Hand-over after the visit to the technical colleges' buying group.

They want a belt-driven, articulated desktop robot arm with a two-finger gripper, for teaching and light pick and place. Pupils should see the belts turn the joints. It works in one upright plane, in front of its foot and behind it. We expect to sell 100 a year.

**What it must do**
- Carry 50 g at 350 mm from the shoulder joint, with the arm level.
- Pick parts 8 to 15 mm wide off the bench, hand pointing straight down, anywhere from 150 to 200 mm from the foot's centre.
- Swing the shoulder through 180° in 5 s or less.
- Find its own zero positions after switching on.

**What it must fit**
- Benches with six M4 threads evenly spaced on a 94 mm circle. The foot must stay inside a 140 mm circle.
- 12 V DC, 30 W, and a USB lead to the class computer.
- Total mass 2 kg at most, since staff carry several at once.
- Rooms up to 35 °C, six hours a day.

**Safety and upkeep**
- A pupil must be able to strike a stop that halts the arm without dropping the part. A second control must remove all drive power.
- If the power fails, the arm should sink slowly, not fall.
- No leads where they can snag.
- Hands get broken. A teacher must be able to change one in ten minutes with a hex key.

**Money**
They will pay about €900, so parts and assembly should stay under €400.

**Our means**
We are a small maker of teaching equipment, with an ordinary machine shop, printers and an assembly bench. Outside suppliers cover sheet metal, castings, mouldings, extrusions, gears, powder printing, rubber, finishing and circuit boards.

## Design

**How long the links must be**

The hand hangs straight down over the bench. Its servos and fingers put the grip 163 mm below the wrist axis and the fingertips 167 mm below, so the wrist works about 170 mm up. With the shoulder at 180 mm the two arm links lie almost level at far reach. With the fingers on the foot's side, the grip stands 19 mm nearer the foot than the wrist axis does. Two links of 105 mm would bring it only to 191 mm. I take 120 mm each: the grip then reaches 221 mm, and with the elbow folded 120° it comes in to 101 mm. Stretched out, the grip is 120 + 120 + 163 = 403 mm from the shoulder.

There the payload alone asks 0.05 × 9.81 × 0.403 = 0.20 N m. With the arm's own weight I estimate 1.35 N m at the shoulder, 0.5 at the elbow and 0.15 at the wrist.

**Where the motors sit**

A motor on each joint it turns is simplest, but the 220 g elbow motor and the 170 g wrist motor would each move 120 mm outward. That adds 0.46 N m at the shoulder and 0.20 N m at the elbow. In motion it would use up the whole margin of the shoulder's drive and overload the elbow's. So each motor lies one link back and a belt runs along the outside of the link, where pupils see it.

Column, upper arm and forearm share one pattern: two drums of 60 mm diameter joined by a tube just under 40 mm across. The upper arm stands beside the column and the forearm returns to the column's plane. Putting the forearm outboard would shift about 635 g by 100 mm and add 0.6 N m of sideways bending to the column. The price is that forearm and column can meet in some folds, so the controller refuses poses that bring the forearm or the hand within 10 mm of the column or its motor guard.

**The shoulder needs more than a belt**

A NEMA 14 stepper at 0.53 A gives 0.18 × 0.53/0.8 = 0.12 N m, so the shoulder needs over 11:1. With a 20-tooth GT2 pulley that means a driven pulley about 144 mm across.

A geared motor ahead of a 2:1 belt would pull 1.35/0.0127 = 106 N, where this 6 mm belt bears about 26 N. I put the gearing after the belt, and the belt then pulls about 11 N at the level load.

A planetary stage in the column's upper drum has a 14-tooth sun, three 55-tooth planets and a fixed 124-tooth ring, module 0.3. It gives 9.86:1, or 19.7:1 with the belt. The moving torque is 0.12 × 19.7 × 0.91 × 0.85 = 1.8 N m against 1.35. At 45°/s the motor turns at only 148 rpm. The carrier runs in two 6804 bearings and carries the upper arm's hub plate.

**Elbow, wrist and roll**

The elbow has a NEMA 17 and HTD 3M pulleys of 10 and 44 teeth. The large one is 42 mm at the pitch line, inside the drum's outline. It gives 0.26 × 0.9/1.3 × 4.4 × 0.96 × 0.85 = 0.65 N m against 0.5. A 2:1 drive would hold only 0.35. The belt pulls 0.5/0.021 = 24 N, and 38 N at peak torque. With four teeth in mesh it bears about 40 N.

The wrist repeats the shoulder's motor and belt: 0.19 N m against 0.15. Both axles are 8 mm and run in a 6804 and a flanged 608. Motors slide 1.2 mm each way in slots to tighten the belts.

An MG90S servo rolls the hand. The grip lies 24 mm off the roll axis, so the payload asks 0.012 N m of its rated 0.06.

**Holding 50 g between two fingers**

One SG90 turns the drive finger, and 12-tooth gears on the hubs turn the other. At the rated 0.05 N m each jaw presses 0.025/0.0293 = 0.85 N. On bare nylon, with friction near 0.25, two jaws hold 0.43 N and drop the 0.49 N part. Rubber pads at 0.7 hold 1.2 N. The jaws are parallel on a part 11.6 mm wide and lean under 5° at 8 and 15 mm, if the part is held near the fingertips.

**What 100 a year and €400 allow**

I reckon €8,000 for a mould. Seven moulds for base, cover, column, arms, wrist link and motor guard, spread over 300 arms, cost €187 an arm, so these are filament-printed. Bending stress in the tubes stays under 1 MPa; heat picks the plastic. PLA softens near 60 °C, and I expect 65 °C beside a motor in a 25 °C room, so it is ABS, for the motor guard too. Tube bores get 45° roofs to print without support, and bearing seats are bored afterwards.

- **Bracket, hood, cradle, fingers and wire guide:** PA12 sintered from powder, since they have pockets, hooks and teeth from many sides.
- **Hub plates, motor cover, carrier, bearing cap, sleeves and wrist bush:** turned 6061-T6. The plates also take heat from the motors through soft pads. 
- **Axles:** free-cutting hexagon bar, which leaves the head without milling.
- **Sun and planets:** hobbed 42CrMo4. **Ring and planet pins:** C45; the ring's teeth are broached.
- **Jaw pads:** cut from NBR sheet.

Motors, servos, pulleys, belts, bearings and bronze planet bushes are bought.

**Leads, zero positions and stops**

One board in the hollow base carries the controller, drivers, 5 V converter and sockets. Six leads cross the shoulder, four the elbow and two the wrist, all inside, with a loose turn in the tube before each joint. A nylon guide keeps them out of the shoulder's stop track.

Each pitch joint has a Hall switch and a magnet for zero, and a pin as hard stop just past its range. A stop station on its own lead plugs into the base. When it is struck, the controller brakes the arm on a ramp, and a separate timer then blocks the step pulses while the motors keep holding. A sunk, latching button in the base cuts the drives with its own contacts. Two relays then short the shoulder's and elbow's windings as a brake.

**Building and changing a hand**

1. Bore the seats, melt in the inserts and press the bearings.
2. Fit axles and pulleys, then each motor. The belt loops on while the motor is loose.
3. Close the column's motor drum, screw on its guard, fit the greased reducer and the shoulder hub, and screw the column to the base.
4. Thread the leads before their plug housings go on, and screw each link to its hub.
5. Build the hand and fit it with four M3 screws and two plugs.
6. Plug in the board while it hangs below the base, then close the cover.

**Check against the brief**

- 50 g at 350 mm: met by calculation at 403 mm; all three pitch joints have margin in motion.
- Bench picking from 150 to 200 mm: met, 101 to 221 mm in front of the foot. Behind it the fingers are on the far side, so the range lies 2 × 18.6 = 37 mm further out, 138 to 258 mm: met too.
- Parts 8 to 15 mm: met by calculation for parts at least 4 mm high; the grip holds 1.2 N, or 1.1 N where the jaws lean, against 0.49 N. At the very tips that is still 1.1 × 29.3/33.5 = 0.96 N. The fingers end square, with pads down to the tips; pads that ended 4 mm higher would miss parts under 8 mm high on the bench.
- 180° in 5 s: 4 s at full speed, plus ramps; to be tested. The larger pulley that slow sinking asks for turns the motor at 148 × 38/19.7 = 285 rpm, where it has less torque.
- Own zero: to be tested. The three pitch joints have their Hall switches, and the servos have their own position feedback. Until the zeros are found, the controller can't tell when the forearm nears the column. So it searches slowly, one way and then the other, and a joint that meets the column slips until it turns back. That is to be tried from folded poses too.
- Bench holes and foot: met, 94 mm circle and 120 mm disc.
- 12 V, 30 W: to be tested. The sum relies on the controller and passes by only 2%, on estimated currents. It takes about 1.7 A or 20 W at work, but 2.8 A or 34 W with every drive at its peak, against 30/12 = 2.5 A. With a 90% converter the stalled roll servo takes 0.8 × 5/(12 × 0.9) = 0.37 A of that and the gripper's 0.32 A. So the steppers get their ramp current only while the roll servo just holds: 2.8 - 0.37 + 0.02 = 2.45 A or 29 W. While it turns they keep to their working current, which makes 1.7 + 0.37 + 0.32 = 2.39 A at most and slows some moves. If the arm draws more than 2.5 A, the steppers' currents must come down.
- 2 kg: met by estimate for the arm itself, 1.6 kg. With the adapter and the stop station it comes close to the limit, and the larger pulleys and covers may take it over, so that is to be weighed.
- 35 °C room, six hours a day: to be tested. I estimate 80 °C in the ABS at 40 °C, its lasting limit. The motor cover reaches about 60 °C in a 25 °C room, hot to touch, so a slotted ABS guard stands 4 mm off it. The guard slows the air, so the ABS is to be measured under it.
- Striking stop: to be tested. Without a ramp, a level link swinging down at full speed may slip. So the controller first brakes in 0.4 s, and a separate timer blocks the pulses 0.45 s after the strike, whatever the controller does. With all three pitch joints at full speed, the grip of a stretched arm moves at 0.785 × 0.403 + 1.05 × 0.283 + 1.57 × 0.163 = 0.87 m/s. It brakes at 0.87/0.4 = 2.2 m/s², which adds at most 2.2/9.81 = 22% to each joint's load. That makes 1.65, 0.61 and 0.18 N m against 1.8, 0.65 and 0.19 at the working current.
- Drive cut-off: to be tested. An electronic switch alone could fail closed and leave the drives live. So the button's own contacts break the drive current, 2.7 A at the most, and are rated 3 A at 12 V DC.
- Sinking on power failure: missed at long reach. The shorted windings brake with about 0.7 and 0.4 N m against 1.35 and 0.5. A folded arm sinks; a stretched one drops. The wrist has no brake, so a level hand drops too; a third relay would give it only 0.7 × 2/19.7 = 0.07 N m against 0.15. With that relay, larger driven pulleys must raise the gearing above 19.7 × 1.35/0.7 = 38:1, 4.4 × 0.5/0.4 = 5.5:1 and 2 × 0.15/0.07 = 4.3:1. Shorted motors brake that hard only when they turn fast, so friction rings in the joints must carry part of the load; the sinking speed is to be tested.
- No leads to snag: missed at the hand. They run inside as far as the wrist, but behind the wrist link both servos' leads lie open. A cover that comes off with the hand must enclose them and leave room for the roll.
- USB: met, by a 13 × 10 mm port in the base in line with the controller's Mini-B socket. Hand change in ten minutes: to be tested.
- €400: not costed. Parts and assembly must be priced for 100 a year before release. Printed shells, stock steppers and hobby servos serve it.

The open belts can pinch a finger, so safety is missed there. Clear covers must close them in and still show them; their weight counts toward the 2 kg. Their fixing has to be worked out, since the faces of the arms' bearing drums are mostly 2.5 mm thick, with leads behind.

To the colleges: the model that follows doesn't yet have the belt covers, the cover for the hand's leads or the changes for slow sinking. We won't release the arm until all of them are made, and they and the points marked above are tested.

design.py (build123d, millimetres) builds the pieces and their assembly, and ends with product, the parts list, where each made piece names the folder of its shop programs. Its other words: bodies: what moves as one, the first standing still; joins: how the copies of a body hold; joints: a tree, each at 0 in the pose drawn; couples: gears, screws, belts and cables; cables: drawn only; order: each copy with the way it comes from, and how far; show: about six seconds of the product at work; stands: false if it is held, hung or bolted down; mounted: what a wall, door or bench holds; planet: wheels on a carrier; yearly: how many are made in a year; spec: the ratings, loads, sizes and flows of such a product; drives: what moves each axis; tools: tool points with their payload; tolerances: datums, sizes and fits that matter, by piece. Part 1 of 3:

FILE: design.py
"""Belt-driven desktop arm: three stepper pitch joints, a servo wrist and a geared two-finger gripper."""

import math
from collections import namedtuple

from build123d import *


# Skeleton
LINK = 120  # axis to axis: column, upper arm and forearm
MOTOR_Z = 60  # shoulder motor above the bench
UPPER_ARM_ANGLE = 38.5  # above level
FOREARM_ANGLE = -34
WRIST_ANGLE = -90
SHOULDER_SWING = 90  # each way from upright
ELBOW_SWING = 120  # each way from straight
WRIST_SWING = 100  # each way from straight
ROLL_SWING = 90  # each way
FINGER_SHUT, FINGER_OPEN = -14.7, 122  # shut, the pads are squeezed together and the gears' play is taken up
OVERTRAVEL = 2  # from the end of a range to its hard stop

# Base
BASE_D, BASE_H = 120, 20
FOOT_ROUND = 5  # fillet from the disc up to the pedestal
FOOT_Z = BASE_H + FOOT_ROUND
BENCH_PCD, BENCH_HOLE, BENCH_BORE, BENCH_BORE_DEPTH = 94, 4.5, 8, 4
BAY_H = 17.5  # hollow under the disc
WELL_W, WELL_FRONT, WELL_BACK, WELL_CORNER, WELL_Z = 34, -12.5, 16, 12.5, 22.5  # wire well through the pedestal
WELL_RECESS_D = 45  # headroom over the plugs
SPIGOT_T = 2  # rim round the well that locates the column
FOOT_SCREW_X, FOOT_SCREW_Y = 25, 12
COVER_T, COVER_LEDGE = 2, 1
JACK_Y, JACK_Z, JACK_PORT = 10, 12.7, 12.4  # power port at the back, on the socket's axis, for a plug's body up to 12
USB_Y, USB_Z, USB_W, USB_H = -6, 12.3, 13, 10  # on the axis of the Mini-B socket
HALT_ANGLE, HALT_Y, HALT_Z, HALT_PORT = 60, 10, 8.7, 10  # port for the 3.5 mm plug of the mushroom stop's lead
BUTTON_ANGLE, BUTTON_R, BUTTON_Z, BUTTON_WALL, BUTTON_POCKET = 120, 58, 10, 3, 18  # stop button, flush with the rim
BUTTON_BARREL, BUTTON_THREAD, BUTTON_BODY, BUTTON_TAG, BUTTON_TAG_X = 12, 12, 18, 5, 2.5
BUTTON_HEAD, BUTTON_HEAD_H, BUTTON_D, BUTTON_RAISE, BUTTON_NUT = 14, 1.5, 9, 0.3, 3
VENT_XS, VENT_W, VENT_H, VENT_Z = (-10.5, -6), 3, 8, 11  # air in at the back, and out through the column

# Control board
BOARD_T, BOARD_Z = 1.6, 4.6
BOARD_APOTHEM, BOARD_GAP = 39.5, 0.7  # a hexagon between the bench screws
TONGUE_X, TONGUE_W = -54.5, 31  # two tongues carry the ports
BOARD_CLIP_R = 39.5  # corner cut off for the stop button
BOARD_POSTS = [(50.5, HALT_ANGLE), (35.5, 150), (41, 240), (35.5, 330)]  # radius, angle
BOARD_RESTS = [(4.5, 0), (-48, USB_Y)]
BOARD_HOLE, POST_D = 3.2, 8
Connector = namedtuple("Connector", "poles pitch ends depth height plug_top offset hole")
PH4 = Connector(4, 2, 3.9, 4.5, 6, 8, -0.55, 0.75)  # JST PH
PH3 = PH4._replace(poles=3)
EH3 = Connector(3, 2.5, 5, 3.8, 6, 8.1, -0.3, 0.95)  # JST EH: a servo's plug fits no sensor's socket, nor the other way round
XH2 = Connector(2, 2.5, 4.9, 5.75, 7, 9.8, -0.53, 1)  # JST XH
SOCKETS = {
    "shoulder motor": (PH4, -2, 9), "elbow motor": (PH4, 11, -3), "wrist motor": (PH4, -2, 3),
    "shoulder sensor": (PH3, 11, -9), "elbow sensor": (PH3, 11, 9), "wrist sensor": (PH3, -2, -9),
    "roll servo": (EH3, -1.25, -3.25), "gripper servo": (EH3, 10, 3.25), "stop": (XH2, -13, 8.5),
}

# Links: x runs from the motor drum to the bearing drum, z inward from the face that carries the belt
DRUM_D, DRUM_W = 60, 40
TUBE_D = 39.8  # just inside the drum faces instead of tangent to them
TUBE_BLEND, MOTOR_DRUM_ROUND, BEARING_DRUM_ROUND = 4, 2, 3
WRIST_DRUM_SHIFT = 2  # the forearm's bearing drum stands back
WIRE_HOLE = 15
WIRE_HOLE_MOUTH, WIRE_HOLE_ROOF = 6, 8.5  # round at its mouth, roofed further in
MOTOR_OPENING, MOTOR_WALL = 25, 3
MOTOR_TRAVEL = 1.2  # each way in its slots, to tighten the belt
POCKET_D, PILLAR_D, COLLAR_D, COLLAR_H = 55.6, 6.4, 9, 6  # motor pocket
TUBE_BORE, TUBE_ROOF = 32, 17  # with a 45 degree roof
CHAMBER_IN, CHAMBER_MOUTH, CHAMBER_OUT = 13.5, 20.5, 27.5  # radii of the wire chamber
CHAMBER_FLOOR, CHAMBER_EAVES, RIB_W = 10, 29, 19
TRENCH_IN, TRENCH_FLOOR = 19, 2.5  # lightens the drum round the wide bearing
SEAT_RELIEF_D, SEAT_RELIEF = 26, 1  # keeps a shoulder off the inner ring
PLATE_T, DRUM_GAP = 3, 7  # hub plate, and the air between it and the next drum
GUARD_D, GUARD_T, GUARD_AIR, GUARD_GAP, GUARD_POST_D = 65, 2, 4, 0.5, 9  # keeps hands off the shoulder motor's hot cover
GUARD_SLOT_YS, GUARD_SLOT_L, GUARD_SLOT_W = (-10, -5, 0, 5, 10), 40, 3
LIP_H, LIP_BORE = 1, 45  # centres a plate in its motor pocket
STOP_R, STOP_PLAY, STOP_DEPTH = 15.5, 1, 4
PIN_D, PIN_L, PIN_OUT = 3, 16, 5.5  # stop pin of elbow and wrist
SHOULDER_PIN_D, SHOULDER_PIN_L, SHOULDER_STOP_R, STOP_GAP = 4, 6, 17.5, 0.3  # it stops on a lug of the bearing cap
MAGNET_D, MAGNET_L, MAGNET_R = 3, 8, 25
GLUE_HOLE = 3.1  # for a magnet or a pin
SENSOR_BODY, SENSOR_LEG, SENSOR_PITCH = (4.1, 3, 1.5), 0.4, 1.27  # Hall switch in a flat TO-92 (UA)
SENSOR_SPAN, SENSOR_SLEEVE, SENSOR_TAIL = 3.4, (3.9, 1.6, 5.5), 8  # its legs leave the edge and are bent down into a sleeve
SENSOR_ANGLE, SENSOR_GAP = 99, 0.3
LEAD_IN, EDGE_BREAK = 0.5, 0.3
PRINT_GAP = 0.2
M3_CLEAR, M4_CLEAR, M3_BORE, M4_BORE = 3.4, 4.5, 6.2, 7.6
M3_HEAD_H, M3_CSK, M3_CORE = 3, 6.9, 2.5
M5_CSK, M5_CORE, CSK_SINK = 11.4, 4.2, 0.1

# Bearings
Bearing = namedtuple("Bearing", "bore outside width inner_od flange_d flange_t")
B6804 = Bearing(20, 32, 7, 23.8, 0, 0)
F608 = Bearing(8, 22, 7, 12.5, 25, 1.5)
PRESS, PLASTIC_PRESS = 0.02, 0.08  # interference in metal, and of a bearing in a bored ABS seat

# Steppers and belt drives
Stepper = namedtuple("Stepper", "side length pitch corner front rear thread_depth shaft")  # the shafts are ordered cut to length
NEMA14 = Stepper(35, 34, 26, 4, 7, 8, 4, 14)
NEMA17 = Stepper(42.3, 34, 31, 4.5, 8, 9, 4.5, 18)
PILOT_D, PILOT_H, SHAFT_D, FLAT_DEPTH = 22, 2, 5, 0.5
PAD, PAD_Y = (25, 6, 4), 14  # heat pads from a motor's back to its plate, squeezed to 3
COVER_PAD = (30, 30, 4)  # the shoulder's is one sheet, since no leads pass behind that motor
MOTOR_SCREW_L, FLANGE_D, FLANGE_T = 6, 6.9, 0.6  # ISO 7380-2: the flange spreads the load beside the slot
GROMMET, GROMMET_Y, GROMMET_BACK = (1.5, 4.6, 3), -10.5, 6  # where the leads leave the motor
Groove = namedtuple("Groove", "depth top bottom round")
Profile = namedtuple("Profile", "name pitch back land tooth groove")  # back and land from the pitch line; half a tooth, as (along the belt, depth)
GT2 = Profile("GT2", 2, 0.38, 0.25, [(0.22, 0.7), (0.48, 0.47), (0.68, 0)], Groove(0.75, 1.3, 1.12, 0.5))
HTD3 = Profile("HTD 3M", 3, 0.85, 0.38, [(0.35, 1.15), (0.76, 0.7), (0.98, 0)], Groove(1.28, 2.05, 1.7, 0.8))
Pulley = namedtuple("Pulley", "profile teeth flange bore screw_d screw_l hub_d hub_l")
P10, P44 = Pulley(HTD3, 10, 13, 5, 3, 3, 13, 6), Pulley(HTD3, 44, 0, 8, 3, 6, 20, 5)
P20, P40 = Pulley(GT2, 20, 15, 5, 3, 3, 0, 0), Pulley(GT2, 40, 28, 8, 4, 6, 0, 0)
PULLEY_FACE, PULLEY_FLANGE, PULLEY_GAP = 7, 1, 2
PULLEY_W = PULLEY_FACE + 2 * PULLEY_FLANGE
PULLEY_Z = -PULLEY_GAP - PULLEY_W
SLEEVE_COLLAR = 1  # between a drum and the elbow's pulley or the wrist's shims
BELT_W = 6
Drive = namedtuple("Drive", "motor screw_r small large belt_teeth belt_z")
SHOULDER_DRIVE = WRIST_DRIVE = Drive(NEMA14, 25, P20, P40, 150, PULLEY_Z + PULLEY_W / 2)
ELBOW_DRIVE = Drive(NEMA17, 25.5, P10, P44, 108, -SLEEVE_COLLAR - PULLEY_FACE / 2)

# Axles: z from under the head
AXLE_D, AXLE_PLAY = 8, 0.03
HEAD_AF, HEAD_H, HEAD_DISH_D, HEAD_DISH = 13, 5.3, 10, 0.8
FLAT_L = 5
END_SCREW_D, END_SCREW_L, END_THREAD, END_DRILLED, END_MOUTH = 5, 10, 9, 12, 6  # a screw in the axle's end draws the stack tight
ELBOW_AXLE_L, WRIST_AXLE_L, PINION_AXLE_L = 59.5, 67.5, 27.5
SLEEVE_COLLAR_D, SLEEVE_D = 23.5, 11.5
SHIM_D, SHIM_T, SHIMS = 14, 1, 3  # DIN 988
CLIP_GROOVE, CLIP_GROOVE_W, CLIP_D, CLIP_T = 6, 0.8, 12, 0.7  # DIN 6799

# Shoulder reducer, in the column's drum; its room is filled with lithium grease and shut by the cap and the shielded bearings
MODULE, SUN_TEETH, PLANET_TEETH, RING_TEETH, GEAR_SHIFT, BACKLASH = 0.3, 14, 55, 124, 0.3, 0.02
PLANETS = 3
ORBIT_R = MODULE * (SUN_TEETH + PLANET_TEETH) / 2
REDUCTION = 1 + RING_TEETH / SUN_TEETH
INPUT_SEAT_Z, CLIP_ROOM_D = 13, 34
GEAR_ROOM_D, RING_D, RING_Z, RING_W = 50, 49.96, 17, 5.5  # the bored room centres ring and cap on the sun
SUN_W, SUN_SHANK_D, SUN_SHANK_L = 5.8, 3.5, 12
PLANET_W, PLANET_BORE, PLANET_PLAY = 4.8, 9, 0.2
PLANET_BUSH_BORE, PLANET_BUSH_L = 5, 5  # sintered bronze; it stands out of both faces and takes the end thrust
PLANET_PIN_D, PIN_HEAD_D, PIN_HEAD_H, PIN_SHANK_D, PIN_CHAMFER = PLANET_BUSH_BORE - AXLE_PLAY, 7, 0.8, 3, 0.2
CARRIER_Z = RING_Z + RING_W
CARRIER_D, CARRIER_T, CARRIER_STEP, CARRIER_L, CARRIER_BORE = 28, 4, 0.5, 21.5, 6
CARRIER_SCREW_R, CARRIER_THREAD, CARRIER_DRILLED = 6.5, 8, 10
CAP_FLANGE, CAP_BOSS_D, CAP_SHOULDER_D, CAP_SCREW_R, CAP_SCREW_ANGLE = 4, 37, 29, 22, 45
WINDOW_W, WINDOW_FROM, WINDOW_TO, WINDOW_ROUND = 14, 26.5, 36.5, 3  # lets the wires out of the column, round its rounded sides
WINDOW_EAVES = 1.5  # they slope in under its roof, which is printed as a bridge
SHOULDER_MAGNET_ANGLE, SHOULDER_SENSOR_ANGLE, SHOULDER_SENSOR_R = 137, 141, 26.6
SENSOR_SLOT_ANGLE, SENSOR_SLOT_L, SENSOR_SLOT_W, SENSOR_SLOT_Z, SENSOR_SLOT_H = 60, 10, 2.4, 18, 8  # takes the shoulder sensor's lead into the tube
HUB_PILOT_L = 3
SLOT_X, SLOT_Y, SLOT_L, SLOT_W, SLOT_ROUND = -19.8, 6.5, 9.4, 8.6, 2.5  # wire slots in the shoulder hub
GUIDE_WALL, GUIDE_GAP, GUIDE_R, GUIDE_BEND = 1, 0.5, 20.3, 5  # lines those slots and covers the leads' way round the cap
RELIEF_W = 6  # through the lip, where the wires leave

# Elbow hub
LUG_D, LUG_H, LUG_CUTTER = 36, 5, 6
HUB_SET_Z, HUB_SET_ANGLE, ELBOW_MAGNET_ANGLE = 2.3, 90, 150
HUB_WIRE_R, HUB_WIRE_D, LINER_BORE = 16, 12, 10  # a plastic liner keeps the leads off the metal

# Wrist link: x from the axle to the tool holes, z inward from its front face
WRIST_L, WRIST_T, WRIST_ROOT_D, WRIST_TIP_D, WRIST_ROUND, WRIST_GAP = 70, 20, 40, 30, 2, 2
TOOL_PCD, TOOL_BORE_DEPTH, TOOL_CENTRE_HOLE = 14, 8, 4
BUSH_D, BUSH_PRESS, BUSH_END = 12, 0.06, 16
CELL_FROM, CELL_STEP, CELL_TO, CELL_WALL, CELL_RIB = 6, 21.5, 58, 2, 1.6  # four closed cells lighten it
DUCT_X, DUCT_Y, DUCT_W, DUCT_EXIT_L, DUCT_EXIT_DEPTH = -13, 10, 5, 6, 5  # wire hole, opened out at the back for the bend
COUPLING_X, COUPLING_YS = 20, (-0.5, 10.5)  # sockets of the roll and the gripper servo, on the back
COUPLING, COUPLING_PLUG, COUPLING_DEPTH = (18, 10.4, 4), (14, 7.8, 2.6), 7  # hobby servo connectors, 2.54 mm pitch

# Hand: axes as the robot's, x and z from the wrist axis
BRACKET_T, BRACKET_W, BRACKET_SPAN, BRACKET_GUSSET = 4, 24, 38, 6
BRACKET_ARM_Y, BRACKET_ARM_TOP, BRACKET_ARM_H, HAND_ROUND = 32, -95, 10, 1.5
PEG_L = 3
Servo = namedtuple("Servo", "down up boss spline")
MG90S = Servo(18.5, 4, 4.5, 3.5)
SG90 = Servo(15.9, 6.8, 4, 3)
SERVO_L, SERVO_W, EARS_L, EAR_T, EAR_PITCH, EAR_HOLE = 22.8, 12.2, 32.3, 2.5, 27.8, 2.1
OUTPUT_X, SERVO_BOSS_D, GEAR_BOSS_D, GEAR_BOSS_X, SPLINE_D = 5.3, 11.6, 5.6, 6.6, 4.8
SPLINE_TEETH, SPLINE_DEPTH, SPLINE_THREAD = 21, 0.25, 5
SERVO_LEAD_Z, SERVO_LEAD_L, SERVO_WIRE = 4, 1.5, 1.1  # the lead leaves at the output's end
LEAD_WAY_W, LEAD_WAY_H = 3.6, 1.5  # for the gripper servo's lead, folded under its case
TAPPING_PILOT, M2_CLEAR = 1.6, 2.3
ROLL_Y = 38
HORN_D, HORN_T, HORN_HUB_D, HORN_H, HORN_PCD = 20, 2, 9.5, 7, 14.5
HOOD_LEFT, HOOD_RIGHT, HOOD_W, HOOD_TOP, HOOD_H = -4.5, 17.5, 26.4, -121, 20
NOSE_Y, POST_Y, POST_X = 19.8, 22.5, 5.3
PIVOT_Y, PIVOT_Z, EARS_X = 33.4, -134, -0.2  # the gripper servo's output, and the underside of its ears
GRIP_Y = PIVOT_Y + OUTPUT_X  # middle of hood and cradle
CRADLE_LEFT, CRADLE_W, CRADLE_TOP, CRADLE_FLOOR = -12.6, 27.4, -125, 2.4
CHEEK_FROM, CHEEK_TO, CHEEK_T, CHEEK_TOP = 5.5, 13.5, 1.2, -125.7
TAB_T, TAB_D = 5, 4.8
HEAD_ROOM_W = TAB_D + 2  # round an ear screw's head
FINGER_X, FINGER_W, FINGER_T, FINGER_HOLE, FINGER_HOLES = -14.8, 7.6, 8, 6, 3
KNUCKLE, JAW_LEAN = (-7, 13.3), 3  # first hole, from the pivot; lean of the jaw
FINGER_PITCH = 10  # between the pivots
FINGER_TEETH, FINGER_GEAR_W, FINGER_ADDENDUM, FINGER_BACKLASH = 12, 6, 0.75, 0.1  # contact ratio 1.3, and 1.2 with the stud's play
FINGER_MODULE = FINGER_PITCH / FINGER_TEETH
FINGER_HUB_D, STUD_D, STUD_PLAY, STUD_SHOULDER_D = 8, 4.4, 0.2, 7
ARM_HUB_D, ARM_L, ARM_W, ARM_T, ARM_GAP = 7, 9, 4, 1.5, 0.1  # the finger's horn
JAW_PAD_L, JAW_PAD_W, JAW_PAD_T, JAW_PAD_ROUND = 16, 7, 1.5, 0.5  # rubber on the jaws' inner faces

# Leads
Lead = namedtuple("Lead", "d cores finish")
MOTOR_LEAD, SERVO_LEAD = Lead(2.2, 4, "black rubber"), Lead(1.8, 3, "#f05a14 plastic")
SENSOR_LEAD, STOP_LEAD = Lead(1.6, 3, "grey plastic"), Lead(1.6, 1, "red plastic")
BEND = 3.2  # bend radius, in diameters

STANDING = (Align.CENTER, Align.CENTER, Align.MIN)
HANGING = (Align.CENTER, Align.CENTER, Align.MAX)
FLIP = Rot(180, 0, 0)


def polar(r, angle):
    return r * math.cos(math.radians(angle)), r * math.sin(math.radians(angle))


def circle_of(r, count=4, start=0):
    return [polar(r, start + 360 * k / count) for k in range(count)]


def square_of(motor):
    return circle_of(motor.pitch / math.sqrt(2), start=45)


def rod(d, z0, z1, at=(0, 0)):
    with BuildPart() as part:
        with Locations((*at, z0)):
            Cylinder(d / 2, z1 - z0, align=STANDING)
    return part.part


def block(x0, x1, y0, y1, z0, z1):
    with BuildPart() as part:
        with Locations((x0, y0, z0)):
            Box(x1 - x0, y1 - y0, z1 - z0, align=Align.MIN)
    return part.part


def turned(*profile):
    """A solid of revolution about z, from (diameter, z) corners."""
    with BuildPart() as part:
        with BuildSketch(Plane.XZ):
            Polygon(*[(d / 2, z) for d, z in profile], align=None)
        revolve(axis=Axis.Z)
    return part.part


def solid_of(profile):
    """The same, closed to the axis at both ends."""
    return turned((0, profile[0][1]), *profile, (0, profile[-1][1]))


def chamfered_bore(d, z0, z1, at=(0, 0), low=EDGE_BREAK, high=EDGE_BREAK):
    """A hole with a lead-in at its mouths."""
    corners = [(d + 2 * low, z0)] * (low > 0) + [(d, z0 + low), (d, z1 - high)] + [(d + 2 * high, z1)] * (high > 0)
    return Pos(*at) * solid_of(corners)


def arc_groove(r, width, middle, swing, z0, z1):
    """A groove with round ends, swing degrees each way from the angle middle."""
    with BuildPart() as part:
        with BuildSketch(Plane.XY.offset(z0)):
            with BuildLine() as path:
                CenterArc((0, 0), r, middle - swing, 2 * swing)
            SlotArc(path.wire(), width)
        extrude(amount=z1 - z0)
    return part.part


def hexagon(across, z0, z1, chamfered=(True, True)):
    """A head or nut, corners along x, with the 30 degree chamfers of the standard."""
    corner = across / math.cos(math.radians(30)) + 0.2
    low, high = [(corner - across) / 2 * math.tan(math.radians(30)) * flag for flag in chamfered]
    with BuildPart() as part:
        with BuildSketch(Plane.XY.offset(z0)):
            RegularPolygon(across / 2, 6, major_radius=False)
        extrude(amount=z1 - z0)
        ends = [(across - 0.1, z0), (corner, z0 + low), (corner, z1 - high), (across - 0.1, z1)]
        add(turned((0, z0), *ends, (0, z1)), mode=Mode.INTERSECT)
    return part.part


def involute_flanks(module, teeth, shift, thinning, root_r, tip_r, turn=0):
    """For each tooth, the points of its rising and its falling flank; the first tooth points along the angle turn."""
    pressure = math.radians(20)
    base_r = module * teeth / 2 * math.cos(pressure)
    at_base = (math.pi / 2 + 2 * shift * math.tan(pressure) - thinning / module) / teeth + math.tan(pressure) - pressure
    start = max(root_r, base_r)
    radii = [root_r] * (root_r < start) + [start + (tip_r - start) * k / 3 for k in range(4)]
    rolls = [math.acos(min(base_r / r, 1)) for r in radii]
    halves = [math.degrees(at_base - math.tan(a) + a) for a in rolls]
    middles = [turn + 360 * k / teeth for k in range(teeth)]
    return [([polar(r, m - h) for r, h in zip(radii, halves)], [polar(r, m + h) for r, h in zip(radii, halves)][::-1]) for m in middles]


def gear_face(flanks):
    teeth = []
    for (rise, fall), (following, _) in zip(flanks, flanks[1:] + flanks[:1]):
        with BuildLine(mode=Mode.PRIVATE) as tooth:
            Spline(*rise)
            RadiusArc(rise[-1], fall[0], -math.hypot(*fall[0]))
            Spline(*fall)
            RadiusArc(fall[-1], following[0], -math.hypot(*fall[-1]))
        teeth += tooth.edges()
    with BuildSketch() as face:
        make_face(teeth)
    return face.sketch


def spur_face(teeth, shift):
    pitch_r = MODULE * (teeth / 2 + shift)
    return gear_face(involute_flanks(MODULE, teeth, shift, BACKLASH, pitch_r - 1.25 * MODULE, pitch_r + MODULE))


def ring_spaces():
    """The ring gear's bore: its tooth spaces are the teeth of an outside gear."""
    pitch_r = MODULE * (RING_TEETH / 2 - GEAR_SHIFT)
    return involute_flanks(MODULE, RING_TEETH, -GEAR_SHIFT, -BACKLASH, pitch_r - MODULE, pitch_r + 1.25 * MODULE)


# Base and board

def board_face(grow=0, button=False):
    """The board's outline; grown, and with the button's pocket, it is the bay's and the cover's."""
    with BuildSketch() as face:
        RegularPolygon(BOARD_APOTHEM + grow, 6, major_radius=False)
        for angle in (180, HALT_ANGLE):
            Rectangle(grow - TONGUE_X, TONGUE_W + 2 * grow, align=(Align.MIN, Align.CENTER), rotation=angle)
        if button:
            slack = grow - BOARD_GAP
            Rectangle(BUTTON_R - BUTTON_WALL + slack, BUTTON_POCKET + 2 * slack, align=(Align.MIN, Align.CENTER), rotation=BUTTON_ANGLE)
        else:
            with Locations(polar(BOARD_CLIP_R, BUTTON_ANGLE)):
                Rectangle(BUTTON_POCKET, BOARD_APOTHEM, align=(Align.MIN, Align.CENTER), rotation=BUTTON_ANGLE, mode=Mode.SUBTRACT)
        fillet(face.vertices(), 1.5)
    return face.sketch


def well_face(grow=0):
    """The wire well; its two cut corners clock the column, and roof the well where the column is printed."""
    with BuildSketch() as face:
        with Locations((0, WELL_FRONT)):
            Rectangle(WELL_W, WELL_BACK - WELL_FRONT, align=(Align.CENTER, Align.MIN))
        chamfer(face.vertices().group_by(Axis.Y)[-1], WELL_CORNER)
        if grow:
            offset(amount=grow, kind=Kind.INTERSECTION)
    return face.sketch


def insert_hole(d, length):
    """For a heat-set insert, from z = 0 downward."""
    return turned((0, 0), (d + 1, 0), (d + 1, -length - 2.5), (0, -length - 2.5))


BUTTON = Plane((*polar(BUTTON_R, BUTTON_ANGLE), BUTTON_Z), polar(1, BUTTON_ANGLE + 90), polar(1, BUTTON_ANGLE)).location
HALT = Rot(0, 0, HALT_ANGLE) * Pos(-TONGUE_X, HALT_Y, HALT_Z) * Rot(0, 90, 0)  # on the socket's mouth, z outward
POST_SPOTS = [polar(*post) for post in BOARD_POSTS]
FOOT_SPOTS = [(x, y) for x in (-FOOT_SCREW_X, FOOT_SCREW_X) for y in (-FOOT_SCREW_Y, FOOT_SCREW_Y)]


def make_base():
    with BuildPart() as base:
        Cylinder(BASE_D / 2, BASE_H, align=STANDING)
        Box(DRUM_D, DRUM_W, 2 * FOOT_Z, align=STANDING)
        fillet(base.edges().filter_by(GeomType.LINE).filter_by_position(Axis.Z, BASE_H, BASE_H), FOOT_ROUND)
        split(bisect_by=Plane.XY.offset(FOOT_Z), keep=Keep.BOTTOM)
        with Locations((0, 0, BASE_H)):
            with PolarLocations(BENCH_PCD / 2, 6, 30):
                CounterBoreHole(BENCH_HOLE / 2, BENCH_BORE / 2, BENCH_BORE_DEPTH)
        # spigot for the column, board bay and wire well
        extrude(Pos(0, 0, FOOT_Z) * well_face(SPIGOT_T), amount=SPIGOT_T)
        chamfer(base.edges().group_by(Axis.Z)[-1], LEAD_IN)
        extrude(board_face(BOARD_GAP, button=True), amount=BAY_H, mode=Mode.SUBTRACT)
        extrude(board_face(BOARD_GAP + COVER_LEDGE, button=True), amount=COVER_T, mode=Mode.SUBTRACT)
        extrude(well_face(), amount=2 * FOOT_Z, mode=Mode.SUBTRACT)
        with BuildSketch(Plane.YZ):
            with Locations((0, BAY_H)):
                Trapezoid(WELL_RECESS_D, WELL_Z - BAY_H, 45, align=(Align.CENTER, Align.MIN))
        extrude(amount=WELL_W / 2, both=True, mode=Mode.SUBTRACT)
        with BuildSketch(Plane.XY.offset(BOARD_Z + BOARD_T)):
            for r, angle in BOARD_POSTS:
                with Locations(polar(r + 1, angle)):
                    SlotCenterToCenter(2, POST_D, rotation=angle)
        extrude(amount=BAY_H - BOARD_Z - BOARD_T)
        with Locations(*[Pos(*spot, BOARD_Z + BOARD_T) * FLIP for spot in POST_SPOTS]):
            add(insert_hole(3, 5), mode=Mode.SUBTRACT)
        with Locations(*[Pos(*spot, BAY_H) * FLIP for spot in FOOT_SPOTS]):
            CounterBoreHole(M4_CLEAR / 2, M4_BORE / 2, BASE_H - BAY_H, FOOT_Z - BAY_H)
        # vents, ports and stop button at the back
        with BuildSketch(Plane.XZ):
            with Locations(*[(x, VENT_Z) for x in VENT_XS]):
                SlotOverall(VENT_H, VENT_W, rotation=90)
        extrude(amount=-BASE_D / 2, mode=Mode.SUBTRACT)
        with BuildSketch(Plane.YZ.offset(TONGUE_X)):
            with Locations((JACK_Y, JACK_Z)):
                Circle(JACK_PORT / 2)
            with Locations((USB_Y, USB_Z)):
                RectangleRounded(USB_W, USB_H, 1)
        extrude(amount=-POST_D, mode=Mode.SUBTRACT)
        with Locations(HALT):
            Cylinder(HALT_PORT / 2, POST_D, align=STANDING, mode=Mode.SUBTRACT)
        with Locations(BUTTON):
            add(rod(BUTTON_POCKET - 1, 0, POST_D), mode=Mode.SUBTRACT)
            add(rod(BUTTON_BARREL + 2 * PRINT_GAP, -BUTTON_WALL - 1, 0), mode=Mode.SUBTRACT)
    return base.part


def make_base_cover():
    with BuildPart() as cover:
        extrude(board_face(BOARD_GAP + COVER_LEDGE - 1.5 * PRINT_GAP, button=True), amount=COVER_T)
        with Locations(*POST_SPOTS):
            Cylinder(POST_D / 2 + 0.2, BOARD_Z, align=STANDING)
        with Locations(*BOARD_RESTS):
            Cylinder(POST_D / 4, BOARD_Z, align=STANDING)
        with Locations(*[Pos(*spot) * FLIP for spot in POST_SPOTS]):
            CounterBoreHole(M3_CLEAR / 2, M3_BORE / 2, M3_HEAD_H, BOARD_Z)
    return cover.part


def pin_spots(kind):
    return [(kind.pitch * (k - (kind.poles - 1) / 2), 0) for k in range(kind.poles)]


def make_control_board():
    with BuildPart() as board:
        extrude(board_face(), amount=BOARD_T)
        with Locations(*POST_SPOTS):
            Hole(BOARD_HOLE / 2)
        for kind, x, y in SOCKETS.values():
            with Locations(*[(x + along, y) for along, _ in pin_spots(kind)]):
                Hole(kind.hole / 2)
    return board.part


def plug_face(kind, grip=0):
    with BuildSketch() as face:
        with Locations((0, kind.offset)):
            Rectangle(kind.pitch * (kind.poles - 1) + kind.ends - 1.2 + grip, kind.depth - 1.2 + grip)
            Rectangle(kind.pitch, kind.depth / 2, align=(Align.CENTER, Align.MIN))  # key
    return face.sketch


def make_socket(kind):
    with BuildPart() as socket:
        with Locations((0, kind.offset)):
            Box(kind.pitch * (kind.poles - 1) + kind.ends, kind.depth, kind.height, align=STANDING)
        extrude(Pos(0, 0, 1.5) * plug_face(kind), amount=kind.height, mode=Mode.SUBTRACT)
        with Locations(*pin_spots(kind)):
            Cylinder(kind.hole / 2 - 0.06, BOARD_T + 1.2, align=HANGING)
    return socket.part


def make_plug(kind):
    with BuildPart() as plug:
        extrude(Pos(0, 0, 1.5) * plug_face(kind, 2 * PRESS), amount=kind.plug_top - 1.5)
    return plug.part


def make_stop_button():
    """Body and button are drawn as one."""
    block_d, top = BUTTON_BARREL - 2, BUTTON_HEAD_H + BUTTON_RAISE
    with BuildPart() as button:
        add(solid_of([(block_d, -BUTTON_BODY), (block_d, -BUTTON_THREAD), (BUTTON_BARREL, -BUTTON_THREAD), (BUTTON_BARREL, 0), (BUTTON_HEAD, 0),
                      (BUTTON_HEAD, BUTTON_HEAD_H / 2), (BUTTON_HEAD - BUTTON_HEAD_H, BUTTON_HEAD_H), (BUTTON_D, BUTTON_HEAD_H), (BUTTON_D, top)]))
        with Locations((-BUTTON_TAG_X, 0, -BUTTON_BODY), (BUTTON_TAG_X, 0, -BUTTON_BODY)):
            Box(0.5, 2.2, BUTTON_TAG, align=HANGING)
    return button.part


# Links

def link_skin(root, far, shift=0):
    """Two drums and the tube between them; root and far give each drum's faces and edge radii: (z0, z1, round0, round1)."""
    with BuildPart() as skin:
        for x, turn, (z0, z1, *rounds) in ((0, 180, root), (LINK, 0, far)):
            with Locations(Location((x, 0, z0), (0, 0, turn))):
                Cylinder(DRUM_D / 2, z1 - z0, align=STANDING)
            for z, radius in zip((z0, z1), rounds):
                if radius:
                    fillet(skin.edges().filter_by(GeomType.CIRCLE).filter_by_position(Axis.Z, z, z).sort_by(Axis.X)[-1], radius)
        start, end = Vector(DRUM_W / 2, 0, DRUM_W / 2), Vector(LINK - DRUM_W / 2, 0, DRUM_W / 2 + shift)
        with BuildSketch(Plane(start, (0, 1, 0), end - start)):
            Circle((TUBE_D - shift / 4) / 2)
        extrude(amount=(end - start).length)
        fillet(skin.edges().filter_by(GeomType.BSPLINE), TUBE_BLEND)
    return skin.part


def tube_bore(x0, x1, lift=0, d=TUBE_BORE, roof=TUBE_ROOF):
    """A wire way along a link, roofed at 45 degrees so that it prints without support."""
    r = d / 2
    eaves, ridge = r / math.sqrt(2), r * math.sqrt(2) - roof
    with BuildPart() as bore:
        with BuildSketch(Plane((x0, 0, DRUM_W / 2 + lift), (0, 1, 0), (1, 0, 0))):
            with BuildLine():
                Polyline((eaves, eaves), (ridge, roof), (-ridge, roof), (-eaves, eaves))
                ThreePointArc((-eaves, eaves), (0, -r), (eaves, eaves))
            make_face()
        extrude(amount=x1 - x0)
    return bore.part


def motor_room(drive, *ways):
    """All that is hollow in a motor drum, and the ways that lead from it; four pillars stay for the hub plate's screws."""
    spots = circle_of(drive.screw_r)
    with BuildPart() as room:
        add(rod(POCKET_D, MOTOR_WALL, DRUM_W))
        add(ways)
        for spot in spots:
            add(rod(COLLAR_D, MOTOR_WALL, COLLAR_H, spot), mode=Mode.SUBTRACT)
            add(rod(PILLAR_D, MOTOR_WALL, DRUM_W - LIP_H, spot), mode=Mode.SUBTRACT)
        with Locations((0, 0, MOTOR_WALL)):
            add(motor_block(drive.motor, drive.motor.length, MOTOR_TRAVEL))
        add(rod(MOTOR_OPENING, 0, MOTOR_WALL))
        for spot in spots:
            add(rod(M3_BORE, 0, M3_HEAD_H, spot))
            add(rod(M3_CLEAR, 0, DRUM_W, spot))
        with BuildSketch():
            with Locations(*square_of(drive.motor)):
                SlotCenterToCenter(2 * MOTOR_TRAVEL, M3_CLEAR)
        extrude(amount=MOTOR_WALL)
    return room.part


def bearing_seats(depth):
    """The seat of the wide bearing behind the pulley, and of the flanged bearing at depth; the axle draws both onto their shoulders."""
    wide, narrow, shoulder = B6804.outside - PLASTIC_PRESS, F608.outside - PLASTIC_PRESS, B6804.width
    return turned((0, 0), (wide + 2 * LEAD_IN, 0), (wide, LEAD_IN), (wide, shoulder), (SEAT_RELIEF_D, shoulder), (SEAT_RELIEF_D, shoulder + SEAT_RELIEF),
                  (narrow, shoulder + SEAT_RELIEF), (narrow, depth - LEAD_IN), (narrow + 2 * LEAD_IN, depth), (0, depth))


def sensor_pocket(depth):
    """Hangs from the face that the sensor is flush with; the well for its sleeved legs goes down to depth."""
    width, length, height = SENSOR_BODY
    with BuildPart() as pocket:
        with Locations((0, -(SENSOR_SPAN + length + SENSOR_GAP) / 2)):
            Box(width + SENSOR_GAP, SENSOR_SPAN + length / 2, height, align=(Align.CENTER, Align.MIN, Align.MAX))
        with Locations((0, SENSOR_SPAN / 2)):
            Box(width + SENSOR_GAP, SENSOR_SLEEVE[1] + 2 * SENSOR_GAP, depth, align=HANGING)
    return pocket.part


def sensor_place(r, angle, shift=0):
    return Pos(LINK, 0, DRUM_W + shift) * Rot(0, 0, angle) * Pos(r, 0, 0)


SENSOR_SLOT = Pos(0, SENSOR_SPAN / 2, SENSOR_SLOT_Z - DRUM_W) * Rot(0, 0, SENSOR_SLOT_ANGLE)  # from the floor of the shoulder sensor's well


def make_column():
    over = TUBE_BLEND + 2  # the blends run out over the square edges
    foot = FOOT_Z - MOTOR_Z
    with BuildPart() as column:
        add(link_skin((-over, DRUM_W + over, 0, 0), (0, DRUM_W + over, BEARING_DRUM_ROUND, 0)))
        add(block(-LINK, 2 * LINK, -DRUM_D, DRUM_D, 0, DRUM_W), mode=Mode.INTERSECT)
        add(block(foot, 0, -DRUM_D / 2, DRUM_D / 2, 0, DRUM_W))
        # motor pocket, wire ways and fastening of the foot
        well = extrude(Plane((foot, 0, DRUM_W / 2), (0, 1, 0), (1, 0, 0)) * well_face(SPIGOT_T + PRINT_GAP), amount=-foot, mode=Mode.PRIVATE)
        add(motor_room(SHOULDER_DRIVE, well, tube_bore(0, LINK - DRUM_D / 2 + 1)), mode=Mode.SUBTRACT)
        with Locations(*[Pos(foot, x, DRUM_W / 2 + y) * Rot(0, -90, 0) for x, y in FOOT_SPOTS]):
            add(insert_hole(4, 6), mode=Mode.SUBTRACT)
        with BuildSketch(Plane((LINK, 0, WINDOW_FROM))) as window:
            Circle(GEAR_ROOM_D / 2)
            Rectangle(DRUM_W, WINDOW_W, align=(Align.MAX, Align.CENTER))
            fillet(window.vertices().group_by(Axis.X)[1], WINDOW_ROUND)
        extrude(amount=WINDOW_TO - WINDOW_FROM - WINDOW_EAVES, mode=Mode.SUBTRACT)
        with BuildSketch(Plane((LINK - DRUM_W, 0, WINDOW_TO - WINDOW_EAVES), (0, 1, 0), (1, 0, 0))):
            Trapezoid(WINDOW_W, WINDOW_EAVES, 45, align=(Align.CENTER, Align.MIN))
        extrude(amount=DRUM_W, mode=Mode.SUBTRACT)
        # room for the reducer and its home switch
        with Locations((LINK, 0, 0)):
            add(bearing_seats(INPUT_SEAT_Z), mode=Mode.SUBTRACT)
            add(turned((0, INPUT_SEAT_Z), (CLIP_ROOM_D, INPUT_SEAT_Z), (CLIP_ROOM_D, RING_Z), (GEAR_ROOM_D, RING_Z), (GEAR_ROOM_D, DRUM_W - LEAD_IN),
                       (GEAR_ROOM_D + 2 * LEAD_IN, DRUM_W), (0, DRUM_W)), mode=Mode.SUBTRACT)
            with Locations(*[(*spot, RING_Z) for spot in circle_of(CAP_SCREW_R, start=CAP_SCREW_ANGLE)]):
                add(insert_hole(3, 5), mode=Mode.SUBTRACT)
        with Locations(sensor_place(SHOULDER_SENSOR_R, SHOULDER_SENSOR_ANGLE)):
            add(sensor_pocket(DRUM_W - SENSOR_SLOT_Z), mode=Mode.SUBTRACT)
            with Locations(SENSOR_SLOT):
                Box(SENSOR_SLOT_L, SENSOR_SLOT_W, SENSOR_SLOT_H, align=(Align.MIN, Align.CENTER, Align.MIN), mode=Mode.SUBTRACT)
    return column.part


def arm_link(drive, shift):
    taper = CHAMBER_OUT - CHAMBER_MOUTH
    with BuildPart() as chamber:  # the leads sweep round in it
        add(turned((2 * CHAMBER_IN, CHAMBER_FLOOR), (2 * TRENCH_IN, CHAMBER_FLOOR), (2 * TRENCH_IN, TRENCH_FLOOR), (2 * CHAMBER_OUT, TRENCH_FLOOR),
                   (2 * CHAMBER_OUT, CHAMBER_EAVES), (2 * CHAMBER_MOUTH, CHAMBER_EAVES + taper), (2 * CHAMBER_MOUTH, DRUM_W), (2 * CHAMBER_IN, DRUM_W)))
        add(block(0, DRUM_D, -RIB_W / 2, RIB_W / 2, 0, DRUM_W), mode=Mode.SUBTRACT)
    with BuildPart() as link:
        add(link_skin((0, DRUM_W, MOTOR_DRUM_ROUND, 0), (shift, DRUM_W + shift, BEARING_DRUM_ROUND, BEARING_DRUM_ROUND), shift))
        add(motor_room(drive, tube_bore(0, LINK - CHAMBER_MOUTH - 1, shift / 2, roof=TUBE_ROOF - shift / 4)), mode=Mode.SUBTRACT)
        with Locations((LINK, 0, shift)):
            add(bearing_seats(DRUM_W), mode=Mode.SUBTRACT)
            add(chamber.part, mode=Mode.SUBTRACT)
            add(rod(GLUE_HOLE, DRUM_W + PIN_OUT - PIN_L, DRUM_W, (STOP_R, 0)), mode=Mode.SUBTRACT)
        with Locations((LINK, 0, DRUM_W / 2 + shift)):
            Cylinder(WIRE_HOLE / 2, DRUM_D + 2, rotation=(0, 90, 0), mode=Mode.SUBTRACT)
        add(tube_bore(LINK - CHAMBER_MOUTH, LINK + DRUM_D / 2 - WIRE_HOLE_MOUTH, shift, WIRE_HOLE + 2 * PRINT_GAP, WIRE_HOLE_ROOF), mode=Mode.SUBTRACT)
        with Locations(sensor_place(MAGNET_R, SENSOR_ANGLE, shift)):
            add(sensor_pocket(DRUM_W / 2), mode=Mode.SUBTRACT)
    return link.part


def make_upper_arm():
    return arm_link(ELBOW_DRIVE, 0)


def make_forearm():
    return arm_link(WRIST_DRIVE, WRIST_DRUM_SHIFT)


WRIST_SET = Pos(0, -WRIST_ROOT_D / 2, WRIST_T / 2) * Rot(90, 0, 0)  # on the link's edge, z outward
WRIST_NOSE = WRIST_GAP - F608.flange_t


def wrist_cells(outline):
    with BuildPart() as cells:
        with BuildSketch(Plane.XY.offset(CELL_WALL)):
            add(outline)
            offset(amount=-CELL_WALL)
            with Locations((CELL_FROM, 0)):
                Rectangle(CELL_TO - CELL_FROM, WRIST_ROOT_D, align=(Align.MIN, Align.CENTER), mode=Mode.INTERSECT)
            Rectangle(2 * WRIST_L, CELL_RIB, mode=Mode.SUBTRACT)
            with Locations((CELL_STEP, 0)):
                Rectangle(CELL_RIB, WRIST_ROOT_D, mode=Mode.SUBTRACT)
            Circle(BUSH_D / 2 + CELL_WALL, mode=Mode.SUBTRACT)
            with Locations((MAGNET_R, 0)):
                Circle(GLUE_HOLE / 2 + CELL_RIB, mode=Mode.SUBTRACT)
        extrude(amount=WRIST_T - 2 * CELL_WALL)
        add(block(0, CELL_STEP, -WRIST_ROOT_D, WRIST_ROOT_D, 0, STOP_DEPTH + CELL_WALL), mode=Mode.SUBTRACT)  # backs the stop groove
    return cells.part


def make_wrist_link():
    lean = math.degrees(math.acos((WRIST_ROOT_D - WRIST_TIP_D) / 2 / WRIST_L))
    (x0, y0), (x1, y1) = polar(WRIST_ROOT_D / 2, lean), polar(WRIST_TIP_D / 2, lean)
    with BuildPart() as link:
        with BuildSketch() as outline:
            with BuildLine():
                ThreePointArc((x0, y0), (-WRIST_ROOT_D / 2, 0), (x0, -y0))
                Line((x0, -y0), (WRIST_L + x1, -y1))
                ThreePointArc((WRIST_L + x1, -y1), (WRIST_L + WRIST_TIP_D / 2, 0), (WRIST_L + x1, y1))
                Line((WRIST_L + x1, y1), (x0, y0))
            make_face()
        extrude(amount=WRIST_T)
        fillet(link.edges().group_by(Axis.Z)[0], WRIST_ROUND)
        add(wrist_cells(outline.sketch), mode=Mode.SUBTRACT)
        with Locations(Pos(WRIST_L, 0, 0) * FLIP):
            Hole(TOOL_CENTRE_HOLE / 2)
            with PolarLocations(TOOL_PCD / 2, 4):
                CounterBoreHole(M3_CLEAR / 2, M3_BORE / 2, TOOL_BORE_DEPTH)
        with Locations(WRIST_SET):
            add(insert_hole(4, 6), mode=Mode.SUBTRACT)
            Cylinder(M4_CLEAR / 2, WRIST_ROOT_D / 2, align=HANGING, mode=Mode.SUBTRACT)
        # seat of the bush, stop groove, magnet and wire hole
        add(chamfered_bore(BUSH_D, 0, WRIST_T, low=LEAD_IN), mode=Mode.SUBTRACT)
        add(arc_groove(STOP_R, PIN_D + STOP_PLAY, 0, WRIST_SWING + OVERTRAVEL, 0, STOP_DEPTH), mode=Mode.SUBTRACT)
        add(rod(GLUE_HOLE, 0, MAGNET_L, (MAGNET_R, 0)), mode=Mode.SUBTRACT)
        for length, depth in ((1, WRIST_T), (DUCT_EXIT_L, DUCT_EXIT_DEPTH)):
            with BuildSketch(Plane.XY.offset(WRIST_T)):
                with Locations((DUCT_X + length / 2, DUCT_Y)):
                    SlotCenterToCenter(length, DUCT_W)
            extrude(amount=-depth, mode=Mode.SUBTRACT)
    return link.part


def make_wrist_bush():  # takes the end screw's preload off the plastic
    outside = BUSH_D + BUSH_PRESS
    with BuildPart() as bush:
        add(solid_of([(outside, -WRIST_NOSE), (outside, BUSH_END - LEAD_IN), (outside - EDGE_BREAK, BUSH_END)]))
        add(chamfered_bore(AXLE_D, -WRIST_NOSE, BUSH_END, high=(M5_CSK - AXLE_D) / 2), mode=Mode.SUBTRACT)
        with Locations(WRIST_SET):
            Cylinder(M4_CLEAR / 2, WRIST_ROOT_D / 2, align=HANGING, mode=Mode.SUBTRACT)
    return bush.part


# Hub plates: z = 0 lies on the motor drum

LIP_D = POCKET_D - 2 * PRINT_GAP


def plate_blank(drive, *boss):
    """A disc with a centring lip and four tapped holes; boss continues its outer face."""
    r, lip = EDGE_BREAK, LIP_D
    with BuildPart() as plate:
        add(solid_of([(LIP_BORE, 0), (LIP_BORE, -LIP_H), (lip - 2 * r, -LIP_H), (lip, r - LIP_H), (lip, 0), (DRUM_D, 0),
                      (DRUM_D, PLATE_T - r), (DRUM_D - 2 * r, PLATE_T), *boss]))
        with Locations(*circle_of(drive.screw_r)):
            Hole(3 / 2)
    return plate.part


GUARD_SPOTS = circle_of(SHOULDER_DRIVE.screw_r, start=45)  # between the drum screws


def make_motor_cover():
    with BuildPart() as cover:
        add(plate_blank(SHOULDER_DRIVE))
        with Locations(*GUARD_SPOTS):
            Hole(3 / 2)
    return cover.part


def make_motor_guard():
    """Stands on four posts; air enters through the rim below and leaves above and through the face."""
    under, top, inside = PLATE_T + GUARD_AIR, PLATE_T + GUARD_AIR + GUARD_T, DRUM_D + 2 * GUARD_GAP
    with BuildPart() as guard:
        add(turned((0, under), (inside, under), (inside, GUARD_GAP), (GUARD_D, GUARD_GAP), (GUARD_D, top - 1), (GUARD_D - 2, top), (0, top)))
        for y in GUARD_SLOT_YS:
            add(block(-GUARD_D, GUARD_D, y - GUARD_SLOT_W / 2, y + GUARD_SLOT_W / 2, PLATE_T, under), mode=Mode.SUBTRACT)
        with BuildSketch(Plane.XY.offset(under)):
            with Locations(*[(0, y) for y in GUARD_SLOT_YS]):
                SlotOverall(GUARD_SLOT_L, GUARD_SLOT_W)
        extrude(amount=GUARD_T, mode=Mode.SUBTRACT)
        for spot in GUARD_SPOTS:  # the screws' heads are sunk in the face
            add(rod(GUARD_POST_D, PLATE_T, under, spot))
            add(rod(M3_CLEAR, PLATE_T, under, spot), mode=Mode.SUBTRACT)
            add(rod(M3_BORE, under, top, spot), mode=Mode.SUBTRACT)
    return guard.part


HUB_FACE = PLATE_T + DRUM_GAP + DRUM_W - CARRIER_Z - CARRIER_L  # where the shoulder hub meets the carrier
HUB_PILOT_D = CARRIER_BORE - 0.03
NOSE_FACE = PLATE_T + DRUM_GAP - F608.flange_t  # where the elbow hub meets its bearing
LUG_SWING = ELBOW_SWING + OVERTRAVEL - math.degrees(math.asin((LUG_CUTTER - PIN_D) / 2 / STOP_R))  # to the middle of the track's square ends
LUG_TOP, PILOT_TIP = PLATE_T + LUG_H, HUB_FACE + HUB_PILOT_L
SHOULDER_BOSS = [(SLEEVE_COLLAR_D, PLATE_T), (SLEEVE_COLLAR_D, HUB_FACE), (HUB_PILOT_D, HUB_FACE), (HUB_PILOT_D, PILOT_TIP - LEAD_IN), (HUB_PILOT_D - 2 * LEAD_IN, PILOT_TIP)]
ELBOW_BOSS = [(LUG_D, PLATE_T), (LUG_D, LUG_TOP), (SLEEVE_D, LUG_TOP), (SLEEVE_D, NOSE_FACE)]


def wire_slots(inset=0):
    with BuildSketch() as slots:
        with Locations((SLOT_X, SLOT_Y), (SLOT_X, -SLOT_Y)):
            RectangleRounded(SLOT_L - 2 * inset, SLOT_W - 2 * inset, SLOT_ROUND - inset)
    return slots.sketch


def make_shoulder_hub():
    with BuildPart() as hub:
        add(plate_blank(ELBOW_DRIVE, *SHOULDER_BOSS))
        # carrier screws, stop pin, magnet and wire slots
        with Locations(*[Pos(*spot) * FLIP for spot in circle_of(CARRIER_SCREW_R)]):
            CounterSinkHole(M3_CLEAR / 2, M3_CSK / 2, counter_sink_angle=90)
        with Locations((SHOULDER_STOP_R, 0)):
            Hole((SHOULDER_PIN_D - PRESS) / 2)
        with Locations(polar(MAGNET_R, SHOULDER_MAGNET_ANGLE)):
            Hole(GLUE_HOLE / 2)
        extrude(wire_slots(), amount=PLATE_T, both=True, mode=Mode.SUBTRACT)
        with Locations((0, SLOT_Y, 0), (0, -SLOT_Y, 0)):
            Box(DRUM_D, RELIEF_W, LIP_H, align=(Align.MIN, Align.CENTER, Align.MAX), mode=Mode.SUBTRACT)
    return hub.part

def make_wire_guide():
    """Two mouths lead through the hub; a skirt and a cover keep the leads out of the stop pin's track and out of the gap between the drums."""
    top, inside, rim = PLATE_T + DRUM_GAP - GUIDE_GAP, CAP_BOSS_D + 2 * GUIDE_GAP, GEAR_ROOM_D - 2 * GUIDE_GAP
    under, skirt = top - GUIDE_WALL, 2 * GUIDE_R
    with BuildPart() as horn:  # the leads bend round it
        Cylinder(GUIDE_R, top, align=STANDING)
        fillet(horn.edges().group_by(Axis.Z)[0], GUIDE_BEND)
    with BuildPart() as ways:
        extrude(wire_slots(PRINT_GAP + GUIDE_WALL), amount=top)
        add(horn.part, mode=Mode.SUBTRACT)
    with BuildPart() as guide:
        extrude(wire_slots(PRINT_GAP), amount=top)
        add(rod(inside, PLATE_T, top), mode=Mode.SUBTRACT)
        add(turned((skirt - GUIDE_WALL, PLATE_T), (skirt + GUIDE_WALL, PLATE_T), (skirt + GUIDE_WALL, under), (rim, under), (rim, top), (inside, top),
                   (inside, under), (skirt - GUIDE_WALL, under)))
        add(ways.part, mode=Mode.SUBTRACT)
        mouths = [wire for wire in guide.faces().sort_by(Axis.Z)[-1].inner_wires() if wire.length < inside]
        fillet([edge for wire in mouths for edge in wire.edges()], GUIDE_WALL / 2)
    return guide.part


HUB_SET = Pos(0, 0, PLATE_T + HUB_SET_Z) * Rot(0, 0, HUB_SET_ANGLE) * Rot(0, 90, 0)  # on the axis, z outward


def make_elbow_hub():
    with BuildPart() as hub:
        add(plate_blank(WRIST_DRIVE, *ELBOW_BOSS))
        # axle bore, stop lug, set screw, magnet and wire hole
        add(chamfered_bore(AXLE_D, 0, NOSE_FACE, low=(M5_CSK - AXLE_D) / 2), mode=Mode.SUBTRACT)
        add(arc_groove(STOP_R, LUG_CUTTER, 0, LUG_SWING, PLATE_T, LUG_TOP), mode=Mode.SUBTRACT)
        with Locations(Rot(0, 0, -LUG_SWING), Rot(0, 0, LUG_SWING)):
            add(block(STOP_R, LUG_D, -LUG_CUTTER / 2, LUG_CUTTER / 2, PLATE_T, LUG_TOP), mode=Mode.SUBTRACT)
        with Locations(HUB_SET):
            Cylinder(3 / 2, LUG_D / 2, align=STANDING, mode=Mode.SUBTRACT)
        with Locations(polar(MAGNET_R, ELBOW_MAGNET_ANGLE)):
            Hole(GLUE_HOLE / 2)
        add(chamfered_bore(HUB_WIRE_D, 0, LUG_TOP, (-HUB_WIRE_R, 0), low=0), mode=Mode.SUBTRACT)
    return hub.part


# Axles and sleeves

def teeth_z(pulley):
    """The middle of the teeth, from the pulley's outer end."""
    return pulley.hub_l + PULLEY_FLANGE * bool(pulley.flange) + PULLEY_FACE / 2


def screw_z(pulley):
    return pulley.hub_l / 2 or teeth_z(pulley)


SHANK_D = AXLE_D - AXLE_PLAY
ELBOW_FLATS = (screw_z(P44), teeth_z(P44) - ELBOW_DRIVE.belt_z + DRUM_W + DRUM_GAP - HUB_SET_Z)
WRIST_FLATS = (PULLEY_W / 2, DRUM_W + WRIST_DRUM_SHIFT + WRIST_GAP + WRIST_T / 2 - PULLEY_Z)
PINION_FLATS = (PULLEY_W / 2,)
CLIP_Z = INPUT_SEAT_Z + F608.flange_t - PULLEY_Z
SUN_HOLE_DEPTH = SUN_SHANK_L + 2


def axle(length, flats):
    """A hexagon-head axle with a flat on its -y side for each set screw."""
    with BuildPart() as part:
        add(hexagon(HEAD_AF, -HEAD_H, 0))
        add(rod(HEAD_DISH_D, -HEAD_H, HEAD_DISH - HEAD_H), mode=Mode.SUBTRACT)
        add(turned((0, 0), (SHANK_D, 0), (SHANK_D, length - EDGE_BREAK), (SHANK_D - 2 * EDGE_BREAK, length), (0, length)))
        with Locations(*[(0, FLAT_DEPTH - AXLE_D / 2, z) for z in flats]):
            Box(AXLE_D, AXLE_D, FLAT_L, align=(Align.CENTER, Align.MAX, Align.CENTER), mode=Mode.SUBTRACT)
    return part.part


def tapped_axle(length, flats):
    cone = (END_MOUTH - END_SCREW_D) / 2 / math.tan(math.radians(30))  # a 60 degree centre
    with BuildPart() as part:
        add(axle(length, flats))
        with Locations((0, 0, length)):
            add(solid_of([(M5_CORE, -END_DRILLED), (M5_CORE, -END_THREAD), (END_SCREW_D, -END_THREAD), (END_SCREW_D, -cone), (END_MOUTH, 0)]), mode=Mode.SUBTRACT)
    return part.part


def make_elbow_axle():
    return tapped_axle(ELBOW_AXLE_L, ELBOW_FLATS)


def make_wrist_axle():
    return tapped_axle(WRIST_AXLE_L, WRIST_FLATS)


def make_pinion_axle():
    with BuildPart() as part:
        add(axle(PINION_AXLE_L, PINION_FLATS))
        add(turned((CLIP_GROOVE, CLIP_Z), (CLIP_D, CLIP_Z), (CLIP_D, CLIP_Z + CLIP_GROOVE_W), (CLIP_GROOVE, CLIP_Z + CLIP_GROOVE_W)), mode=Mode.SUBTRACT)
        add(chamfered_bore(SUN_SHANK_D, PINION_AXLE_L - SUN_HOLE_DEPTH, PINION_AXLE_L, low=0), mode=Mode.SUBTRACT)
    return part.part


LINK_SLEEVE_L = DRUM_W + F608.flange_t - F608.width
PINION_SLEEVE_L = INPUT_SEAT_Z + F608.flange_t - F608.width


def sleeve_profile(length, collar):
    """Carries the wide bearing and reaches on to the inner ring of the flanged one; z = 0 is the drum's face."""
    seat = B6804.width
    return [(SLEEVE_COLLAR_D, -collar), (SLEEVE_COLLAR_D, 0), (B6804.bore, 0), (B6804.bore, seat - LEAD_IN),
            (B6804.bore - 2 * LEAD_IN, seat), (SLEEVE_D, seat), (SLEEVE_D, length)]


def sleeve(length, collar):
    with BuildPart() as part:
        add(solid_of(sleeve_profile(length, collar)))
        add(chamfered_bore(AXLE_D, -collar, length), mode=Mode.SUBTRACT)
    return part.part


def make_bearing_sleeve():
    return sleeve(LINK_SLEEVE_L, SLEEVE_COLLAR)


def make_pinion_sleeve():
    return sleeve(PINION_SLEEVE_L, PULLEY_GAP)


# Shoulder reducer

def make_sun_gear():
    shank = SUN_SHANK_D + PRESS
    with BuildPart() as sun:
        extrude(spur_face(SUN_TEETH, GEAR_SHIFT), amount=SUN_W)
        add(turned((0, 0), (shank, 0), (shank, LEAD_IN - SUN_SHANK_L), (shank - LEAD_IN, -SUN_SHANK_L), (0, -SUN_SHANK_L)))
    return sun.part


def make_planet_gear():
    with BuildPart() as planet:
        extrude(spur_face(PLANET_TEETH, -GEAR_SHIFT), amount=PLANET_W)
        add(chamfered_bore(PLANET_BORE, 0, PLANET_W), mode=Mode.SUBTRACT)
    return planet.part


def make_planet_bush():
    with BuildPart() as bush:
        Cylinder((PLANET_BORE + PRESS) / 2, PLANET_BUSH_L, align=STANDING)
        Hole(PLANET_BUSH_BORE / 2)
        chamfer(bush.edges().filter_by(GeomType.CIRCLE), EDGE_BREAK)
    return bush.part


PIN_JOURNAL = PLANET_BUSH_L + PLANET_PLAY


def pin_profile():
    """z = 0 lies on the carrier."""
    shank, end = PIN_SHANK_D + PRESS, CARRIER_T - 0.2
    return [(PIN_HEAD_D, -PIN_JOURNAL - PIN_HEAD_H), (PIN_HEAD_D, -PIN_JOURNAL), (PLANET_PIN_D, -PIN_JOURNAL), (PLANET_PIN_D, 0), (shank, 0),
            (shank, end - LEAD_IN), (shank - LEAD_IN, end)]


def make_planet_pin():
    return solid_of(pin_profile())


def make_ring_gear():
    with BuildPart() as ring:
        Cylinder(RING_D / 2, RING_W, align=STANDING)
        chamfer(ring.edges().filter_by(GeomType.CIRCLE), EDGE_BREAK)
        extrude(gear_face(ring_spaces()), amount=RING_W, mode=Mode.SUBTRACT)
        with PolarLocations(CAP_SCREW_R, 4, CAP_SCREW_ANGLE):
            Hole(M3_CLEAR / 2)
    return ring.part


CARRIER_SEAT = CARRIER_T + CARRIER_STEP
PLANET_ANGLE = 45  # of the first planet, from the carrier's screws
CARRIER_PROFILE = [(CARRIER_D, 0), (CARRIER_D, CARRIER_T), (SLEEVE_COLLAR_D, CARRIER_T), (SLEEVE_COLLAR_D, CARRIER_SEAT), (B6804.bore, CARRIER_SEAT),
                   (B6804.bore, CARRIER_L - LEAD_IN), (B6804.bore - 2 * LEAD_IN, CARRIER_L)]
